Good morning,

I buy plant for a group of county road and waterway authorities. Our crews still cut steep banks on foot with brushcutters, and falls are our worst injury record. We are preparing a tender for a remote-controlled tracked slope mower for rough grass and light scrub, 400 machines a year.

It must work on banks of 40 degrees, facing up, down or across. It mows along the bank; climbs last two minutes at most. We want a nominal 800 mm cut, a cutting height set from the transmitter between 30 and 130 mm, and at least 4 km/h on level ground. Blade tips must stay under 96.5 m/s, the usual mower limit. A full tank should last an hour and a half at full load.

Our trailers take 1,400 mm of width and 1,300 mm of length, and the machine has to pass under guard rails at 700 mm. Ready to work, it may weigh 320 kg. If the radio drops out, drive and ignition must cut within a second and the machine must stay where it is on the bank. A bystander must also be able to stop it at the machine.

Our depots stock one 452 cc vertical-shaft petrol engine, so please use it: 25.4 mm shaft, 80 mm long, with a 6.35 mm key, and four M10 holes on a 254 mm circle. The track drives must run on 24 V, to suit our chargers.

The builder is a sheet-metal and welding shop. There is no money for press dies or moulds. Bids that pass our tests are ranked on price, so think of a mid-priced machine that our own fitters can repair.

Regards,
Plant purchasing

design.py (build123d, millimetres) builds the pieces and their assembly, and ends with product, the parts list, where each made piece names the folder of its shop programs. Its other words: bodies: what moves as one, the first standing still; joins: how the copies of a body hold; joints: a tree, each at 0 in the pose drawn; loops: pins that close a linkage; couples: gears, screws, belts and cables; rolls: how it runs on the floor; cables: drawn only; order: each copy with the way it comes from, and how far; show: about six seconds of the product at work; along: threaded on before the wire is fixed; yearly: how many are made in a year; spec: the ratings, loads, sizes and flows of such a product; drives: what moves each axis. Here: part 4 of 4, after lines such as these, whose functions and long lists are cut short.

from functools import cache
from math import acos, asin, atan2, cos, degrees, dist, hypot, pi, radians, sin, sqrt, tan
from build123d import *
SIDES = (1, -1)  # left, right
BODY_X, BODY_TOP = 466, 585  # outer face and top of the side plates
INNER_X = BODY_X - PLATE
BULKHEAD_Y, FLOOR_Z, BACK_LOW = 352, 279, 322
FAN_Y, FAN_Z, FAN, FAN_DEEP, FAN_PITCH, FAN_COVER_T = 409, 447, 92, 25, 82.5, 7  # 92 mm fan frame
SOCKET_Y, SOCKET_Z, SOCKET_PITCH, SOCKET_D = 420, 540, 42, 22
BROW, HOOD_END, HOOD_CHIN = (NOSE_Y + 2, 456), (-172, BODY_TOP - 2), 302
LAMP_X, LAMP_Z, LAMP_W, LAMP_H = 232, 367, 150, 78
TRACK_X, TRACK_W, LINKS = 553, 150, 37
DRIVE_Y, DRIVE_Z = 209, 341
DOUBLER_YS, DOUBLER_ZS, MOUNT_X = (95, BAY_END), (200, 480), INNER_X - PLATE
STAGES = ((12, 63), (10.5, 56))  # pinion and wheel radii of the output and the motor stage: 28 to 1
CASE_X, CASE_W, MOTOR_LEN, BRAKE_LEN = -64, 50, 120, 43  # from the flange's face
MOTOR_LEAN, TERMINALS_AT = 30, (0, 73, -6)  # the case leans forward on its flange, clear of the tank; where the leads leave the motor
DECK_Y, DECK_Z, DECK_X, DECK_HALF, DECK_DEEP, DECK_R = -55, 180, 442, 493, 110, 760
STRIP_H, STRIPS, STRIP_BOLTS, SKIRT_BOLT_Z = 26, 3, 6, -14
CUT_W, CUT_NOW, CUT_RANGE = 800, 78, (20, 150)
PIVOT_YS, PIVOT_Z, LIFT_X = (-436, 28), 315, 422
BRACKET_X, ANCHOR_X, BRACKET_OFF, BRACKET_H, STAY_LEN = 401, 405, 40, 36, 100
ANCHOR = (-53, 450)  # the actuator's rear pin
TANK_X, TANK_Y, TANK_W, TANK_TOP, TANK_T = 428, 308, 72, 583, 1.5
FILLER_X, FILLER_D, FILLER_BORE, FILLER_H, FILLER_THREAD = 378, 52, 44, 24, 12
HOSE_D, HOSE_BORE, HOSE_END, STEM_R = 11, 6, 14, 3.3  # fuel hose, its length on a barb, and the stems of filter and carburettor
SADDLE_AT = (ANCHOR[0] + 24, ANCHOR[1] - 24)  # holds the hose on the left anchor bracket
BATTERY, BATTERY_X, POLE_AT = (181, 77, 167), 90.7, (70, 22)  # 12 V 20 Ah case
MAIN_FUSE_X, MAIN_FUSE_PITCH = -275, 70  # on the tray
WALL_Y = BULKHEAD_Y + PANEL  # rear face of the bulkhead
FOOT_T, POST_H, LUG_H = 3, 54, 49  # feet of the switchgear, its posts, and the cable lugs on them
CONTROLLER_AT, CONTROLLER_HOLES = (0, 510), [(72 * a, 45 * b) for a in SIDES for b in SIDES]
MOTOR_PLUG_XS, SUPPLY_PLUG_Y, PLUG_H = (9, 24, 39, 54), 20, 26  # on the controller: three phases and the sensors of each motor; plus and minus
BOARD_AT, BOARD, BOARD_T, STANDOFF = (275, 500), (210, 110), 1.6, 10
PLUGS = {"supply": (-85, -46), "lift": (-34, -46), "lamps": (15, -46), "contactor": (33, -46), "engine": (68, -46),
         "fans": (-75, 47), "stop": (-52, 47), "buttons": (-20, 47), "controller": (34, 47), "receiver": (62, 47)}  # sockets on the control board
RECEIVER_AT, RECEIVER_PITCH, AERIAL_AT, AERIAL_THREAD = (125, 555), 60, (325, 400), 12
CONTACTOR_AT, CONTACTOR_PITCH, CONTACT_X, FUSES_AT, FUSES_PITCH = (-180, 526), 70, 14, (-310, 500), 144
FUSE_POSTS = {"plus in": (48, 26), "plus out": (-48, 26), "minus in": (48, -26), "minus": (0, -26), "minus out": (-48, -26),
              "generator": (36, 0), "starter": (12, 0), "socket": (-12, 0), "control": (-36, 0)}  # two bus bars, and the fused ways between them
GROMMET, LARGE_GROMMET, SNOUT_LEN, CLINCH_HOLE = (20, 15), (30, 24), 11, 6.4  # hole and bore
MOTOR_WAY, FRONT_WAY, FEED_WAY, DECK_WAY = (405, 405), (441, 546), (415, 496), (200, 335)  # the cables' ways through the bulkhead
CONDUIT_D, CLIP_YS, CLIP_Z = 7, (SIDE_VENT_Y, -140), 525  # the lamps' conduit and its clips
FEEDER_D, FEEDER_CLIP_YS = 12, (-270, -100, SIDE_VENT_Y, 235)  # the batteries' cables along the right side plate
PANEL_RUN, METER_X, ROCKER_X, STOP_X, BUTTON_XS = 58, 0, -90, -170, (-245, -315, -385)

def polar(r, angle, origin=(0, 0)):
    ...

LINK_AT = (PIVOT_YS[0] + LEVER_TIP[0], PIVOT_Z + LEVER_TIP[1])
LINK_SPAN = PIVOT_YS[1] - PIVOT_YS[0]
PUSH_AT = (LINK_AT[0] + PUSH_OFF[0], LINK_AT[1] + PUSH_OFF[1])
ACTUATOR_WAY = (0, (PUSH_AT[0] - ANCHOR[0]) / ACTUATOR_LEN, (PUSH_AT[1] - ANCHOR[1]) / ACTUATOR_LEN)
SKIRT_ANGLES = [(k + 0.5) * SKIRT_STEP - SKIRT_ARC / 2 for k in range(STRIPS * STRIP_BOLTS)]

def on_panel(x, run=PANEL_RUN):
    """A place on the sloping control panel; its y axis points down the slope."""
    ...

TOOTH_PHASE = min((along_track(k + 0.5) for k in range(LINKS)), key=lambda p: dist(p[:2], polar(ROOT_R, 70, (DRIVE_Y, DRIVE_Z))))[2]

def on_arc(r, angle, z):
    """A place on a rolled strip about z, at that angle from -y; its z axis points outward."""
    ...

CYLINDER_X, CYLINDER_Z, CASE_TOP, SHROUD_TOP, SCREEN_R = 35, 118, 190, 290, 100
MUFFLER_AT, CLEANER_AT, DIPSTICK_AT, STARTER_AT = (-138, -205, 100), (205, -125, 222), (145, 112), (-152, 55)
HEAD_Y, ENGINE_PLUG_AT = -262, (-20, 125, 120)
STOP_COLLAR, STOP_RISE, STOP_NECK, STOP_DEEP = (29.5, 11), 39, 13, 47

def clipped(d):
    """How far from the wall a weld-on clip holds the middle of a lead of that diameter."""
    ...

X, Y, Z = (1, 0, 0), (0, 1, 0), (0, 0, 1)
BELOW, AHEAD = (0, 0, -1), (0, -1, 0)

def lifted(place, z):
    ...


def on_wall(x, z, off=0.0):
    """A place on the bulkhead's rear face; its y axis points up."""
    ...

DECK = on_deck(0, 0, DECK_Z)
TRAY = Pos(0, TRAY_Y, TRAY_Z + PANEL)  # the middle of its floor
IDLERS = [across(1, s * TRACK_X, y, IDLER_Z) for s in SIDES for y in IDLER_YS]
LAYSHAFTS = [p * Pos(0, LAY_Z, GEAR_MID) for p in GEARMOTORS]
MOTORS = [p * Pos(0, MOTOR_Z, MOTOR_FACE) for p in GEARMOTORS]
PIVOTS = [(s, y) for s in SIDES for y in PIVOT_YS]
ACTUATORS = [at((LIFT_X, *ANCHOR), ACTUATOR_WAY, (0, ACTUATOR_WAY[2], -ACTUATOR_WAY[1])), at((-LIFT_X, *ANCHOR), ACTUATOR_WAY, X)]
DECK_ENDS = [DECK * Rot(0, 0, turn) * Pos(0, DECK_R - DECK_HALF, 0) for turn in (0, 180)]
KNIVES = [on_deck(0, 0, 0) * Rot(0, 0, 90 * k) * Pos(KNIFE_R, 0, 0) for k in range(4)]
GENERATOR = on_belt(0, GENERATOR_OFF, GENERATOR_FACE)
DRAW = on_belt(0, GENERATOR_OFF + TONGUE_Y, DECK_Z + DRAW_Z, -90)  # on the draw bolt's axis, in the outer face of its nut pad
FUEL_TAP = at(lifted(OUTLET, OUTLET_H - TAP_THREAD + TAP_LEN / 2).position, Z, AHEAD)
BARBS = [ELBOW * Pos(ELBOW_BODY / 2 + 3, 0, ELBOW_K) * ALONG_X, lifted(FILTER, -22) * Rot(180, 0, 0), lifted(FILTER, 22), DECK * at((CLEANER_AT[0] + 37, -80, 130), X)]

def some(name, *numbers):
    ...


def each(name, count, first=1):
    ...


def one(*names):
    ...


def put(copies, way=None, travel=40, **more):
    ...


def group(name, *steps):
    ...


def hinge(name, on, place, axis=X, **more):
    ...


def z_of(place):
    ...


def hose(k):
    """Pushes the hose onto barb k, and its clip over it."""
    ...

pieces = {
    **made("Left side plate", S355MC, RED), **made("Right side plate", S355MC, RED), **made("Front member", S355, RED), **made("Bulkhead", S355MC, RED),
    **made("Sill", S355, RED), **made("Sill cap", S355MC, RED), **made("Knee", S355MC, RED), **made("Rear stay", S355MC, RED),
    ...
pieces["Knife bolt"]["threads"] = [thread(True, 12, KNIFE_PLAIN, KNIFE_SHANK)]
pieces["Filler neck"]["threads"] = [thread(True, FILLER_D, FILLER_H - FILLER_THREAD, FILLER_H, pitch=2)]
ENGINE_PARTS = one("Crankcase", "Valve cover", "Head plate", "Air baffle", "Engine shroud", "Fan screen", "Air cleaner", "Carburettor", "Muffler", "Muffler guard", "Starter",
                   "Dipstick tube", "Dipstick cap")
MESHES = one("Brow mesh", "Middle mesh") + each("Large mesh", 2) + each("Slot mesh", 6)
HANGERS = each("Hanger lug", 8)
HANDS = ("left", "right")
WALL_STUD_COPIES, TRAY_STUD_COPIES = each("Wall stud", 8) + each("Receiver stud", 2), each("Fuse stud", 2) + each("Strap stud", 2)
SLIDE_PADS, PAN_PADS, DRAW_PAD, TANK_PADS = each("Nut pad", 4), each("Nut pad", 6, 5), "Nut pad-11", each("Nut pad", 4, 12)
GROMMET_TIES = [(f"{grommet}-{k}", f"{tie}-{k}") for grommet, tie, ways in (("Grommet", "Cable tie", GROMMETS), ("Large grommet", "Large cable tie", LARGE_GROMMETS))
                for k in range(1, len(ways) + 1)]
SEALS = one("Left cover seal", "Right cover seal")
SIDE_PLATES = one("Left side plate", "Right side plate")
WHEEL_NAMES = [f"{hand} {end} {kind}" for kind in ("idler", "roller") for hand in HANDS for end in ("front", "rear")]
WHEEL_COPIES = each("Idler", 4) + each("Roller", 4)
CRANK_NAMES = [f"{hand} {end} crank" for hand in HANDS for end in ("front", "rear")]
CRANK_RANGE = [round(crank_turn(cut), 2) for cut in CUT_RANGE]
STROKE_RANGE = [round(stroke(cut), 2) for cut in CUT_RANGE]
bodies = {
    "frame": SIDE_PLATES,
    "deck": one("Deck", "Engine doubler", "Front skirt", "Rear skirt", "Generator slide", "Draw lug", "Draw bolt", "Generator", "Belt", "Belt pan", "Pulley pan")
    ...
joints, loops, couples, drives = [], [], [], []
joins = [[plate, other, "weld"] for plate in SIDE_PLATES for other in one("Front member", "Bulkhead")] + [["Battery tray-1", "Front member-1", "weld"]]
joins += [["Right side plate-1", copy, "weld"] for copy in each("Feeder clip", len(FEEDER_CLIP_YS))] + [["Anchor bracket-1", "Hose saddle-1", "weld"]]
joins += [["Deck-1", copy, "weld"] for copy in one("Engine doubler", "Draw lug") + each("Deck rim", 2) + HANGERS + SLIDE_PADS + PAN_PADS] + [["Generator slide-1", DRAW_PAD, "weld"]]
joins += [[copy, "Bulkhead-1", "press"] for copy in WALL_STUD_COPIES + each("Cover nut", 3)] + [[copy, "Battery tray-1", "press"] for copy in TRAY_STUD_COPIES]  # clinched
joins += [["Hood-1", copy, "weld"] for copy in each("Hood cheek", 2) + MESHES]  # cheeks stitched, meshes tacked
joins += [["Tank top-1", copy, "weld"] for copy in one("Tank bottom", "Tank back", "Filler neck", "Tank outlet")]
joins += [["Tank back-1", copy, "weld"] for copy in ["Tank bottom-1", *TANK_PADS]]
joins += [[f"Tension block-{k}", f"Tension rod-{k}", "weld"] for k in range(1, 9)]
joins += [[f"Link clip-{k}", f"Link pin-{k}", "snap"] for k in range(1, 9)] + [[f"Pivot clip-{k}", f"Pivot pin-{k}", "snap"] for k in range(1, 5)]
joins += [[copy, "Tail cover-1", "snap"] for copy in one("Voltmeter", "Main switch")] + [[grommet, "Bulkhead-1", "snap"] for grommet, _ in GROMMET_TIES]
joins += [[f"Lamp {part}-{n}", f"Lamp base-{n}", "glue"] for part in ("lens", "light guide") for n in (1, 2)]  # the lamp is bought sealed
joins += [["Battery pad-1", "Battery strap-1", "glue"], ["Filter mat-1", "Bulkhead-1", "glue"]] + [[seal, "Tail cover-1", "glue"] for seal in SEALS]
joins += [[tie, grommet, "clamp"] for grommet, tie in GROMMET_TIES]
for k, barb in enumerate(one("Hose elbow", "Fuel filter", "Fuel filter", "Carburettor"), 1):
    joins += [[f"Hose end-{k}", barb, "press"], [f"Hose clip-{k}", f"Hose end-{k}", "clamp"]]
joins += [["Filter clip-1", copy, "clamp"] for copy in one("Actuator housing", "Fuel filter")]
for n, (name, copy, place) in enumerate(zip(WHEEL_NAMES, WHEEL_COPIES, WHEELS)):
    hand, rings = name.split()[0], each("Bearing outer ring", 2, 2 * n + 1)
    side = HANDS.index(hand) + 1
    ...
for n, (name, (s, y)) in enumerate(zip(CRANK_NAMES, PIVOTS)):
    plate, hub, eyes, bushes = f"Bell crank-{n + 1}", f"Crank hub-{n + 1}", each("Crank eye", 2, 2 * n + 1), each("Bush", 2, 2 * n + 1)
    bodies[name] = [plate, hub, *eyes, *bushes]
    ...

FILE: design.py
for n, (hand, s) in enumerate(zip(HANDS, SIDES), 1):
    plate, pair = SIDE_PLATES[n - 1], (2 * n - 1, 2 * n)
    sill, knee, doubler = f"Sill-{n}", f"Knee-{n}", f"Drive doubler-{n}"
    joins += [[plate, copy, "weld"] for copy in [f"Track beam-{n}", f"Front gusset-{n}", f"Anchor bracket-{n}", f"Bracket stay-{n}", *each("Gusset", 3, 3 * n - 2)]]
    joins += [[plate, copy, "weld"] for copy in (sill, knee, doubler, *some("Cable clip", *pair), *some("Rest pin", *pair))]
    joins += [[sill, copy, "weld"] for copy in ("Front member-1", doubler, f"Front stay-{n}", f"Rear stay-{n}", *some("Pivot bracket", *pair))]
    joins += [[knee, copy, "weld"] for copy in ("Bulkhead-1", doubler)] + [[f"Sill cap-{n}", copy, "weld"] for copy in (sill, doubler)]
    joins += [[f"Front stay-{n}", f"Pivot bracket-{pair[0]}", "weld"], [f"Front stay-{n}", "Front member-1", "weld"],
              [f"Rear stay-{n}", f"Pivot bracket-{pair[1]}", "weld"], [f"Bracket stay-{n}", f"Anchor bracket-{n}", "weld"]]
    joins += [[f"Track beam-{n}", copy, "weld"] for copy in each("Tension lug", 4, 4 * n - 3)] + [[f"Lift link-{n}", copy, "weld"] for copy in some("Push lug", *pair)]
    bodies |= {
        f"{hand} track": [f"{name}-{n}" for name in ("Gearbox shaft", "Sprocket key", "Sprocket", "Sprocket washer", "Sprocket nut")],
        f"{hand} layshaft": [f"Gearbox layshaft-{n}"], f"{hand} motor": [f"Drive rotor-{n}"], f"{hand} fan": [f"Fan rotor-{n}"],
        f"{hand} link": [f"Lift link-{n}", f"Push bolt-{n}", f"Eye washer-{n + 2}", f"Push nut-{n}", *some("Push lug", *pair),
                         *some("Link pin", 4 * n - 2, 4 * n), *some("Link clip", 4 * n - 2, 4 * n)],
        f"{hand} actuator": [f"Actuator housing-{n}", f"Actuator motor-{n}", *(one("Filter clip", "Fuel filter") + some("Hose end", 2, 3) + some("Hose clip", 2, 3) if s > 0 else [])],
        f"{hand} lift": [f"Actuator rod-{n}"]}
    joints += [
        hinge(f"{hand} track", "frame", (s * TRACK_X, DRIVE_Y, DRIVE_Z)),
        hinge(f"{hand} layshaft", "frame", LAYSHAFTS[n - 1].position),
        hinge(f"{hand} motor", "frame", MOTORS[n - 1].position),
        hinge(f"{hand} fan", "frame", (s * (INNER_X - FAN_DEEP / 2), FAN_Y, FAN_Z)),  # its own motor runs while the main switch is on
        hinge(f"{hand} link", f"{hand} front crank", (s * LIFT_X, *LINK_AT), range=[-CRANK_RANGE[1], -CRANK_RANGE[0]]),
        hinge(f"{hand} actuator", "frame", (s * LIFT_X, *ANCHOR), range=[-2, 5]),
        {"name": f"{hand} lift", "type": "slide", "on": f"{hand} actuator", "moves": f"{hand} lift", "at": [s * LIFT_X, *PUSH_AT], "axis": list(ACTUATOR_WAY), "range": STROKE_RANGE}]
    loops += [{"between": [f"{hand} link", f"{hand} rear crank"], "at": [s * LIFT_X, LINK_AT[0] + LINK_SPAN, LINK_AT[1]], "axis": list(X)},
              {"between": [f"{hand} lift", f"{hand} link"], "at": [s * LIFT_X, *PUSH_AT], "axis": list(X)}]
    couples += [
        {"follows": f"{hand} layshaft", "drive": f"{hand} track", "ratio": -STAGES[0][1] / STAGES[0][0], "between": [f"Gearbox layshaft-{n}", f"Gearbox shaft-{n}"], "unit": True},
        {"follows": f"{hand} motor", "drive": f"{hand} layshaft", "ratio": -STAGES[1][1] / STAGES[1][0], "between": [f"Drive rotor-{n}", f"Gearbox layshaft-{n}"], "unit": True}]
    drives += [{"joint": f"{hand} track", "by": [f"Drive motor-{n}", f"Drive rotor-{n}"], "rated": 125, "peak": 200, "speed": 750, "brake": True},
               {"joint": f"{hand} lift", "by": [f"Actuator housing-{n}", f"Actuator rod-{n}"], "rated": 2000, "peak": 2000, "speed": 8,
                "brake": True}]  # the actuator has no brake: its screw locks itself

joints += [hinge("cutter", "deck", (0, DECK_Y, DECK_Z), BELOW), hinge("generator", "deck", GENERATOR.position, BELOW)]
couples.append({"follows": "generator", "drive": "cutter", "between": ["Generator pulley-1", "Engine pulley-1"], "belt": "Belt-1"})
drives.append({"joint": "cutter", "by": ["Crankcase-1", "Crankshaft-1"], "rated": 30, "peak": 31, "speed": 13680})
bodies["stop button"] = one("Stop button head")
joints.append({"name": "stop button", "type": "slide", "on": "frame", "moves": "stop button", "at": list(on_panel(STOP_X).position),
               "axis": [-v for v in z_of(on_panel(STOP_X))], "range": [0, 5], "holds_by": one("Stop button", "Stop button head")})
bodies["fuel tap"] = one("Fuel tap handle")
joints.append(hinge("fuel tap", "frame", FUEL_TAP.position, Z, range=[0, 90], holds_by=one("Fuel tap", "Fuel tap handle")))
for n, place in enumerate(KNIVES, 1):
    bodies[f"knife {n}"] = [f"Knife-{n}"]
    joints.append(hinge(f"knife {n}", "cutter", lifted(place, CUT_NOW).position, Z))

# ---- Order of assembly
OUT = [(s, 0, 0) for s in SIDES]
IN = OUT[::-1]
order = [group("bulkhead", put("Bulkhead-1"), put(WALL_STUD_COPIES, AHEAD, 20), put(each("Cover nut", 3), AHEAD, 10)),
         group("tray", put("Battery tray-1"), put(TRAY_STUD_COPIES, BELOW, 20)),
         put("Left side plate-1"), put("Front member-1", IN[0]), put("@bulkhead", Z, 320), put("Right side plate-1", OUT[1], 80), put("@tray", Y)]
for n, out in enumerate(OUT, 1):
    order += [put(f"Track beam-{n}", BELOW), put([f"Front gusset-{n}", *each("Gusset", 3, 3 * n - 2)], out, 80),
              *[put(copies, IN[n - 1], 60) for copies in (
                  [f"Sill-{n}", f"Knee-{n}", f"Anchor bracket-{n}", *each("Cable clip", 2, 2 * n - 1), *each("Rest pin", 2, 2 * n - 1)],
                  [f"Drive doubler-{n}", *each("Pivot bracket", 2, 2 * n - 1)], [f"Sill cap-{n}", f"Front stay-{n}", f"Rear stay-{n}", f"Bracket stay-{n}"])]]
order += [put("Hose saddle-1", IN[0]), put(each("Feeder clip", len(FEEDER_CLIP_YS)), IN[1])]
order += [put(some("Tension lug", 1, 3, 5, 7), X), put(some("Tension lug", 2, 4, 6, 8), OUT[1])]
for n, copy in enumerate(WHEEL_COPIES):
    a, b = 2 * n + 1, 2 * n + 2
    order += [group(WHEEL_NAMES[n], put(copy), put([f"Bearing outer ring-{a}", f"Bearing inner ring-{a}"], X), put(f"Bearing spacer-{n + 1}", OUT[1]),
                    put([f"Bearing outer ring-{b}", f"Bearing inner ring-{b}"], OUT[1]), put(f"Axle-{n + 1}", X, 80), put(f"Axle sleeve-{a}", X), put(f"Axle sleeve-{b}", OUT[1])),
              put(f"@{WHEEL_NAMES[n]}", BELOW, 140)]
    for k, way in ((a, X), (b, OUT[1])):
        if n < len(IDLERS):
            along = (0, 1 - 2 * (n % 2), 0)
            order += [group(f"tensioner {k}", put(f"Tension block-{k}"), put(f"Tension rod-{k}", along), put(f"Tension nut-{2 * k - 1}", along, 70), put(f"Tension washer-{2 * k - 1}", along, 60)),
                      put(f"@tensioner {k}", (0, -along[1], 0), 60), put(f"Tension washer-{2 * k}", along, 60), put(f"Tension nut-{2 * k}", along, 60)]
        order += [put(f"Axle washer-{k}", way), put(f"Axle bolt-{k}", way)]
for n, out in enumerate(OUT, 1):
    order += [put([f"{name}-{n}" for name in ("Gearbox flange", "Gearbox case", "Gearbox shaft", "Gearbox layshaft", "Drive motor", "Drive rotor", "Drive brake")], IN[n - 1], 150),
              put(each("Gearbox bolt", 4, 4 * n - 3), out), put(f"Sprocket key-{n}", (0, *polar(1, TOOTH_PHASE))), put(f"Sprocket-{n}", out, 80),
              put(f"Sprocket washer-{n}", out), put(f"Sprocket nut-{n}", out),
              put(f"Track-{n}", in_place="wound")]  # the track is endless, and is levered on while both idlers are slack

deck_steps = [put("Deck-1"), put("Engine doubler-1", BELOW), put(each("Deck rim", 2), BELOW, 120), put(HANGERS[::2], Z), put(HANGERS[1::2], Z),
              put(SLIDE_PADS, BELOW), put([*PAN_PADS, "Draw lug-1"], Z)]
for k, (end, way) in enumerate((("Front", AHEAD), ("Rear", Y))):
    deck_steps += [put(f"{end} skirt-1", way), put(each(f"{end} clamp strip", STRIPS), way)]
    deck_steps += [put(f"Skirt bolt-{len(SKIRT_ANGLES) * k + j}", z_of(DECK_ENDS[k] * on_arc(DECK_R, a, 0)), 30) for j, a in enumerate(SKIRT_ANGLES, 1)]
deck_steps += [
    group("slide", put("Generator slide-1"), put(DRAW_PAD, Z)), put("@slide", Z), put("Draw bolt-1", z_of(DRAW), 50), put(each("Slide bolt", 4), Z), put(each("Pan end bolt", 2), Z),
    put([*ENGINE_PARTS, "Crankshaft-1"], Z, 120), *hose(4), put(each("Engine bolt", 4), BELOW), put("Engine key-1", X, 15), put("Engine pulley-1", BELOW, 100),
    put(one("Generator", "Generator rotor"), Z, 100), put(each("Generator bolt", 2), Z),
    put("Generator key-1", Y, 15), put("Generator pulley-1", BELOW, 60), put("Pulley washer-1", BELOW), put("Pulley nut-1", BELOW),
    put("Belt-1", in_place="wound"),  # the belt is endless, and is laid on while the generator is slid inward
    put(one("Belt pan", "Pulley pan"), BELOW, 100), put(each("Pan bolt", 6) + each("Pan nut", 2), BELOW),
    put("Cutter hub-1", BELOW, 80), put("Cutter washer-1", BELOW), put("Cutter bolt-1", BELOW, 60),
    group("rotor", put("Knife carrier-1"), put(each("Knife", 4), BELOW), put(each("Knife bolt", 4), BELOW), put(each("Knife nut", 4), Z)),
    put("@rotor", BELOW), put(each("Carrier bolt", 4), BELOW)]
for n, (name, (s, _)) in enumerate(zip(CRANK_NAMES, PIVOTS), 1):
    out, inward = (s, 0, 0), (-s, 0, 0)
    deck_steps += [group(name, put(f"Bell crank-{n}"), put([f"Crank hub-{n}", *each("Crank eye", 2, 2 * n - 1)], out, 60), put(f"Bush-{2 * n - 1}", out), put(f"Bush-{2 * n}", inward)),
                   put(f"@{name}", Z), put(f"Link pin-{2 * n - 1}", out), put(f"Link clip-{2 * n - 1}", Z, 20)]
order += [group("deck", *deck_steps), put("@deck", path=[[0, 0, -560]])]  # the deck stands still, and a hoist lowers the body over it
for n, (hand, out, inward) in enumerate(zip(HANDS, OUT, IN), 1):
    order += [put(each("Pivot pin", 2, 2 * n - 1), out, 80), put(each("Pivot clip", 2, 2 * n - 1), Z, 20),
              group(f"{hand} link", put(f"Lift link-{n}"), put(each("Push lug", 2, 2 * n - 1), Z)), put(f"@{hand} link", AHEAD, 650),
              put(f"Link pin-{4 * n - 2}", out), put(f"Link pin-{4 * n}", inward), put(some("Link clip", 4 * n - 2, 4 * n), Z, 20)]
    actuator_parts = [f"Actuator housing-{n}", f"Actuator motor-{n}", f"Actuator rod-{n}"]
    if n == 1:
        order.append(group("left actuator", put(actuator_parts), put("Filter clip-1", ACTUATOR_WAY, 110), put("Fuel filter-1", ACTUATOR_WAY, 60), *hose(2), *hose(3)))
    order += [put("@left actuator" if n == 1 else actuator_parts, path=[[0, 0, 45], [-out[0] * 40, 0, 0], [0, 0, 200]]),
              put(f"Anchor spacer-{n}", path=[[0, 0, 60], [-out[0] * 60, 0, 0], [0, 0, 150]]),
              put([f"Anchor bolt-{n}", f"Push bolt-{n}"], out, 100), put(some("Eye washer", n, n + 2), inward, 35),
              put([f"Anchor nut-{n}", f"Push nut-{n}"], inward, 30)]  # these lock nuts close the forks, in which the eyes keep their side play
order += [
    group("tank", put("Tank back-1"), put(TANK_PADS, Y), put("Tank bottom-1", AHEAD), put("Tank top-1", (0, -0.7, 0.7)), put("Filler neck-1", Z), put("Tank outlet-1", AHEAD),
          put(one("Fuel tap", "Fuel tap handle"), AHEAD), put("Hose elbow-1", AHEAD), *hose(1)),
    put("@tank", Z, 320), put(each("Tank washer", 4), Y), put(each("Tank bolt", 4), Y), put("Fuel cap-1", Z),
    put(one("Filter mat", "Motor controller", "Contactor", "Fuse block"), Y), put(each("Wall nut", 8), Y),
    put(each("Standoff", 6), Y), put("Control board-1", Y), put(each("Board screw", 6), Y), put("Receiver-1", Y), put(each("Receiver nut", 2), Y),
    put(one("Fan frame", "Fan rotor"), Z, 160), put("Fan filter-1", X), put(each("Filter screw", 4), X, 60), put(each("Fan nut", 4), IN[0], 15),
    put(["Fan frame-2", "Fan rotor-2"], Z, 160), put(each("Fan screw", 4), OUT[1], 60), put(each("Fan nut", 4, 5), X, 15),
    put([grommet for grommet, _ in GROMMET_TIES], Y, 15), put([tie for _, tie in GROMMET_TIES], in_place="tied"), put("Charging socket-1", X), put(each("Socket screw", 2), X),
    put("Main fuse-1", Z, 320), put(each("Fuse nut", 2), Z),
    put(each("Battery", 2), Z, 320), group("strap", put("Battery strap-1"), put("Battery pad-1", BELOW, 200)), put("@strap", Z, 320), put(each("Strap nut", 2), Z),
    group("tail cover", put("Tail cover-1"), put(SEALS, (0, -0.7, -0.7)), put("Aerial-1", Z), put("Aerial nut-1", BELOW),
          put("Voltmeter-1", z_of(on_panel(0))), put(one("Main switch", "Main switch rocker"), z_of(on_panel(0))),
          put(one("Stop button", "Stop button head"), z_of(on_panel(0)), 60), put(each("Push button", 3), z_of(on_panel(0))),
          put(["Stop button nut-1", *each("Button nut", 3)], [-v for v in z_of(on_panel(0))], 50), put("Stop button contacts-1", [-v for v in z_of(on_panel(0))])),
    put("@tail cover", Z, 320), put(each("Cover screw", 3), Y),
    group("hood", put("Hood-1"), put("Hood cheek-1", X), put("Hood cheek-2", OUT[1]), put(MESHES, BELOW),
          *[put([f"{name}-{n}" for name in ("Lamp base", "Lamp light guide", "Lamp lens")], AHEAD) for n in (1, 2)], put(each("Lamp washer", 4), Y), put(each("Lamp nut", 4), Y)),
    put("@hood", Z, 320), put(each("Hood bolt", 5), X), put(each("Hood bolt", 5, 6), OUT[1])]


def cable(d, finish, *way):
    """A cable along the straight runs between corners (x, y, z), each rounded as widely as its runs allow; a name among them changes the body that carries what follows."""
    body, carriers, corners = "frame", [], []
    for step in way:
        if isinstance(step, str):
            body = step
        else:
            carriers.append(body)
            corners.append(Vector(step))
    runs = [b - a for a, b in zip(corners, corners[1:])]
    ways = [run.normalized() for run in runs]
    turns = [0, *[tan(radians(a.get_angle(b)) / 2) for a, b in zip(ways, ways[1:])], 0]
    room = [min(12 * d, run.length / max(a + b, 1e-6)) for run, a, b in zip(runs, turns, turns[1:])]
    stops = [(carriers[0], corners[0], ways[0])]
    for k in range(1, len(runs)):
        back = turns[k] * min(room[k - 1], room[k])
        stops += [(carriers[k], corners[k] - ways[k - 1] * back, ways[k - 1]), (carriers[k], corners[k] + ways[k] * back, ways[k])]
    stops.append((carriers[-1], corners[-1], ways[-1]))
    kept = [stop for stop, after in zip(stops, stops[1:]) if (after[1] - stop[1]).length > 1] + stops[-1:]
    return {"d": d, "finish": finish, "through": [[carrier, [round(v, 1) for v in place], [round(v, 3) for v in along]] for carrier, place, along in kept]}


def point(place, x=0, y=0, z=0):
    return tuple((place * Pos(x, y, z)).position)


def plug(name, out, shift=0):
    """From a socket on the control board, that far straight back."""
    return [point(on_wall(*BOARD_AT, STANDOFF + BOARD_T), PLUGS[name][0] + shift, PLUGS[name][1], z) for z in (0, out)]


def fuse(name):
    return point(on_wall(*FUSES_AT), *FUSE_POSTS[name], LUG_H)

def supply(sign):
    """Into the controller's plus or minus, from the right."""
    return [point(on_wall(*CONTROLLER_AT), x, sign * SUPPLY_PLUG_Y, z) for x, z in ((140, LUG_H), (90, PLUG_H), (73, PLUG_H))]


def pole(side, sign):
    """Plus or minus of a battery; both have plus on the right."""
    return point(TRAY, side * BATTERY_X - sign * POLE_AT[0], POLE_AT[1], BATTERY[2] + 8)


def through_wall(way, side, out, up, behind, ahead):
    """Forward through a grommet, that far outboard of and above its middle, from a corner behind the bulkhead to one ahead of it."""
    return [(side * (way[0] + out), y, way[1] + up) for y in (WALL_Y + behind, WALL_Y + SNOUT_LEN, BULKHEAD_Y - 4, BULKHEAD_Y - ahead)]


def to_deck(out, up, bow, z):
    """Through the deck's grommet into a loop at height z, which bows out to x = bow."""
    return [*through_wall(DECK_WAY, -1, out, up, 66, 40), (bow, 262, z), "deck", (bow, 165, z)]


def from_barb(k, out):
    return [point(BARBS[k], z=HOSE_END + 1 + z) for z in (0, out)]


def behind_panel(x, deep, shift=0):
    return [point(on_panel(x), shift, 0, -deep - z) for z in (22, 0)]


def feeder(sign):
    """Along the right side plate in its clips and through the bulkhead, to the fuse block; plus lies above minus."""
    x, z = clipped(FEEDER_D) - INNER_X, FEED_WAY[1] + sign * FEEDER_D / 2
    return [(x, y, z) for y in (FEEDER_CLIP_YS[0] - 45, *FEEDER_CLIP_YS, FEEDER_CLIP_YS[-1] + 25)] + through_wall(FEED_WAY, -1, 0, sign * FEEDER_D / 2, LUG_H + 2, 24)[::-1]


# Rails and circuits
#   24 V 250 A: two 12 V 20 Ah batteries in series, the main fuse beside them, and two 35 mm2 silicone feeders to the fuse block's bus bars
#   24 V drive rail, 150 A rated and 240 A peak: plus bar, 250 A contactor, motor controller
#     each motor takes 75 A (120 A peak) on three orange 16 mm2 silicone leads; its Hall sensors and brake have the thin black one
#   Four fused ways off the plus bar: generator 60 A (28 V 50 A, 10 mm2), starter 100 A (24 V 70 A, 16 mm2), charging socket 15 A, control rail 15 A
#     starter and generator return through the crankcase and its 16 mm2 earth lead to the minus bar
#   24 V 15 A control rail: main switch, control board; its 30 A relays give both actuators 6 A either way
#   24 V 2 A behind a fuse on the board: lamps 0.5 A, the contactor's coil 0.4 A, fans and voltmeter 0.3 A, and the stop button's loop
#   24 V 4 A behind another: starter solenoid 2 A and choke solenoid 0.5 A, each by its relay; the ignition relay earths the magneto when it drops
#     these three, and two earth cores, run in the engine's loom to its plug, and branch there
#   5 V 0.5 A from the board's converter: microcontroller, receiver, the three push buttons, and the controller's pulse inputs
#   The stop button's contacts feed the coils of the contactor, of the ignition relay, and of a master relay ahead of lift, starter and choke:
#     pressed, it cuts all drives and the brakes close
# The four leads to the deck lie in loops that are long enough for the lowest cut
POWER, EARTH, LOOM, PHASES = "red rubber", "black rubber", "black plastic", "orange rubber"
CONTACTS = [point(on_wall(*CONTACTOR_AT), s * CONTACT_X, 0, LUG_H) for s in SIDES]
MAIN_POSTS = [point(TRAY, MAIN_FUSE_X + s * CONTACT_X, 0, LUG_H) for s in SIDES]
STARTER_POST, SOLENOID_TAB = (point(DECK, STARTER_AT[0], STARTER_AT[1] + 68, CASE_TOP - z) for z in (45, 75))
ENGINE_EARTH, CHOKE_TAB = point(DECK, -60, 123, 150), point(DECK, CLEANER_AT[0] + 10, -2, 150)
GENERATOR_POSTS = [point(GENERATOR, s * 25, 20, 148) for s in SIDES]
ENGINE_PLUG = DECK * Pos(ENGINE_PLUG_AT)
cables = [
    cable(FEEDER_D, POWER, pole(1, 1), pole(-1, -1)),
    cable(FEEDER_D, POWER, pole(-1, 1), (MAIN_POSTS[0][0], -446, 459), MAIN_POSTS[0]),
    cable(FEEDER_D, POWER, MAIN_POSTS[1], (-365, -455, 336), (-372, -405, 502), *feeder(1), fuse("plus in")),
    cable(FEEDER_D, EARTH, pole(1, -1), (110, -418, 460), (-220, -418, 462), (-345, -375, 490), *feeder(-1), fuse("minus in")),
    cable(FEEDER_D, POWER, fuse("plus out"), CONTACTS[0]),
    cable(FEEDER_D, POWER, CONTACTS[1], *supply(1)),
    cable(FEEDER_D, EARTH, fuse("minus out"), *supply(-1)),
    cable(8, POWER, fuse("starter"), (-314, 426, 440), *to_deck(-4.5, -4.5, -315, 322), (-152, 120, 325), STARTER_POST),
    cable(7, POWER, fuse("generator"), (-338, 426, 440), *to_deck(4.5, -4.5, -328, 306), (-200, 115, 306), (-267, 45, 338), GENERATOR_POSTS[0]),
    cable(8, EARTH, fuse("minus"), (-290, 426, 440), *to_deck(-4.5, 4.5, -285, 336), (-60, 125, 336), ENGINE_EARTH),
    cable(7, EARTH, "deck", GENERATOR_POSTS[1], point(DECK, -116, -25, 158)),
    cable(6, LOOM, *plug("engine", 55), (120, 434, 350), (-150, 434, 340), *to_deck(4.5, 4.5, -295, 350), (-130, 155, 352), (-20, 135, 300), point(ENGINE_PLUG, y=16)),
    cable(3, LOOM, "deck", point(ENGINE_PLUG, -15, 8), (-100, 90, 297), (SOLENOID_TAB[0], 90, SOLENOID_TAB[2]), SOLENOID_TAB),
    cable(3, LOOM, "deck", point(ENGINE_PLUG, 15, 8), (100, 78, 300), (126, 25, 305), (CHOKE_TAB[0], -10, CHOKE_TAB[2]), CHOKE_TAB),
    cable(3, LOOM, "deck", point(ENGINE_PLUG, 0, 8, 11), point(ENGINE_PLUG, 0, 8, CASE_TOP - ENGINE_PLUG_AT[2])),  # to the magneto
    cable(4, POWER, fuse("control"), (-240, 425, 500), (-130, 440, 485), *behind_panel(ROCKER_X, 26, -5)),
    cable(4, POWER, *plug("supply", 60, -2.5), (200, 452, 470), (-40, 452, 490), *behind_panel(ROCKER_X, 26, 5)),
    cable(4, EARTH, *plug("supply", 52, 2.5), (200, 444, 455), (-230, 440, 455), (-280, 418, 468), fuse("minus")),
    cable(4, POWER, fuse("socket"), (-285, 418, 505), (-255, 446, 555), (380, 446, 560), (420, SOCKET_Y + 4, SOCKET_Z), (BODY_X - 22, SOCKET_Y + 4, SOCKET_Z)),
    cable(4, EARTH, fuse("minus"), (-310, 424, 490), (-270, 440, 555), (375, 440, 560), (417, SOCKET_Y - 4, SOCKET_Z), (BODY_X - 22, SOCKET_Y - 4, SOCKET_Z)),
    cable(3, LOOM, *plug("contactor", 60), (150, 428, 462), (CONTACTOR_AT[0], 424, 462), (CONTACTOR_AT[0], 380, 470), point(on_wall(*CONTACTOR_AT), 0, -22, 25)),
    cable(4, LOOM, *plug("stop", 60), (200, 432, 525), (-120, 432, 497), *behind_panel(STOP_X, STOP_DEEP)),
    *[cable(3, LOOM, *plug("buttons", 45 + 4 * k, 2.5 * k - 2.5), (180, 416 + 4 * k, 535), (-120, 416 + 4 * k, 515), (x + 45, 450 + 4 * k, 505), *behind_panel(x, 32))
      for k, x in enumerate(BUTTON_XS)],
    cable(3, LOOM, *plug("fans", 70, 2.5), (200, 462, 515), (40, 462, 505), *behind_panel(METER_X, 20)),
    cable(3, LOOM, *plug("fans", 40), (405, FAN_Y, FAN_Z + 45), (INNER_X - FAN_DEEP, FAN_Y, FAN_Z + 45)),
    cable(3, LOOM, *plug("fans", 66, -2.5), (200, 434, 566), (-340, 434, 566), (-405, 428, FAN_Z + 45), (FAN_DEEP - INNER_X, 428, FAN_Z + 45)),
    cable(3, LOOM, *plug("receiver", 38), point(on_wall(*RECEIVER_AT), -12, 0, 48), point(on_wall(*RECEIVER_AT), -12, 0, 15)),
    cable(3, LOOM, *[point(on_wall(*RECEIVER_AT), 12, 0, z) for z in (15, 56)], (AERIAL_AT[0], AERIAL_AT[1], 558), (*AERIAL_AT, BODY_TOP - 10)),
    cable(4, LOOM, *plug("controller", 38), (160, 400, 515), *[point(on_wall(*CONTROLLER_AT), x, 0, PLUG_H) for x in (-110, -73)]),
    cable(HOSE_D, "black rubber", *from_barb(0, 70), (250, 110, 345), *[(ANCHOR_X - clipped(HOSE_D), SADDLE_AT[0] + y, SADDLE_AT[1]) for y in (45, 0, -14)],
          "left actuator", *from_barb(1, 100)[::-1]),
    cable(HOSE_D, "black rubber", "left actuator", *from_barb(2, 75), "deck", (365, -300, 320), *from_barb(3, 75)[::-1]),
]
BUNDLE = ((8, PHASES, 4.2, -4.2), (8, PHASES, -4.2, -4.2), (8, PHASES, 4.2, 4.2), (5, LOOM, -4.2, 4.2))  # a motor's leads, and their places in the bundle
for s, hand, motor_place, place in zip(SIDES, HANDS, MOTORS, ACTUATORS):
    box = (motor_place * Pos(TERMINALS_AT)).position
    for plug_x, (d, finish, out, up) in zip(MOTOR_PLUG_XS, BUNDLE):
        lane, z, top = 46 + out, MOTOR_WAY[1] + up, box.Z + up
        cables.append(cable(d, finish, point(on_wall(*CONTROLLER_AT), -s * plug_x, -66, PLUG_H), (s * plug_x, WALL_Y + PLUG_H + 10 + out, z), (s * 200, WALL_Y + lane, z),
                            *through_wall(MOTOR_WAY, s, out, up, lane, 28 - up / 2), (s * (427 + out), 232 + up / 2, top + 8),
                            *[(x, box.Y - out, top) for x in (s * (427 + out), s * (MOUNT_X + CASE_X), box.X)]))
    # the leads to the right cross the box under its cover
    lift_way, lamp_way = ([], []) if s > 0 else ([(170, y, 574), (-390, y, 574)] for y in (414, 423))
    wall_x = s * (INNER_X - clipped(CONDUIT_D))
    cables += [
        cable(6, LOOM, *plug("lift", 48, -2.5 * s), *(lift_way or [(400, 402, 500)]), *through_wall(FRONT_WAY, s, 0, 4, 44, 80), (s * 446, 40, 552),
              f"{hand} actuator", *[point(place, 20, 60, z) for z in (-30, 25)]),
        cable(CONDUIT_D, LOOM, *plug("lamps", 57, -3 * s), *(lamp_way or [(400, 412, 490)]), *through_wall(FRONT_WAY, s, 0, -3, 38, 60), (wall_x, 220, CLIP_Z + 6),
              *[(wall_x, y, CLIP_Z) for y in (CLIP_YS[0] + 30, *CLIP_YS, CLIP_YS[1] - 30)], (s * 445, -300, 526), (s * 445, -440, 480), (s * 400, -518, 400),
              (s * 300, -518, LAMP_Z), (s * LAMP_X, -518, LAMP_Z), (s * LAMP_X, BROW[0] + 8, LAMP_Z))]


def working(beat, sprockets, rods, seconds):
    move = {f"{hand} {joint}": value for hand in HANDS for joint, value in (("track", sprockets), ("lift", rods))}
    return {"move": {"cutter": 900 * beat, **move}, "seconds": seconds}


product = {
    "name": "Remote-controlled tracked slope mower",
    "yearly": 400,
    "pieces": pieces, "bodies": bodies, "joins": joins, "joints": joints, "loops": loops, "couples": couples, "drives": drives,
    "cables": cables, "order": order,
    "rolls": {"along": list(AHEAD), "wheels": [["left rear idler", "Idler-2"], ["right rear idler", "Idler-4"]], "driven_by": "left rear idler"},
    "show": [{"light": True, "seconds": 0.3}, working(1, 0, STROKE_RANGE[1], 1.2), working(2, 0, STROKE_RANGE[0], 1.5),
             working(3, 480, STROKE_RANGE[0], 2), working(4, 0, 0, 2)],
    "spec": {"size": [1240, 1100, 640], "grams": 250000, "volts": 24,
             "loads": [{"joint": f"{hand} track", "newton_metres": 200} for hand in HANDS] + [{"joint": "cutter", "newton_metres": 31}],
             "flows": [{"of": "petrol", "bar": 0.05, "in": [FILLER_X, TANK_Y, TANK_TOP + 10], "out": list(point(BARBS[0], z=10)),
                        "open": {"fuel tap": 0}, "shut": {"fuel tap": 90}, "bore": 3.5}]},
}
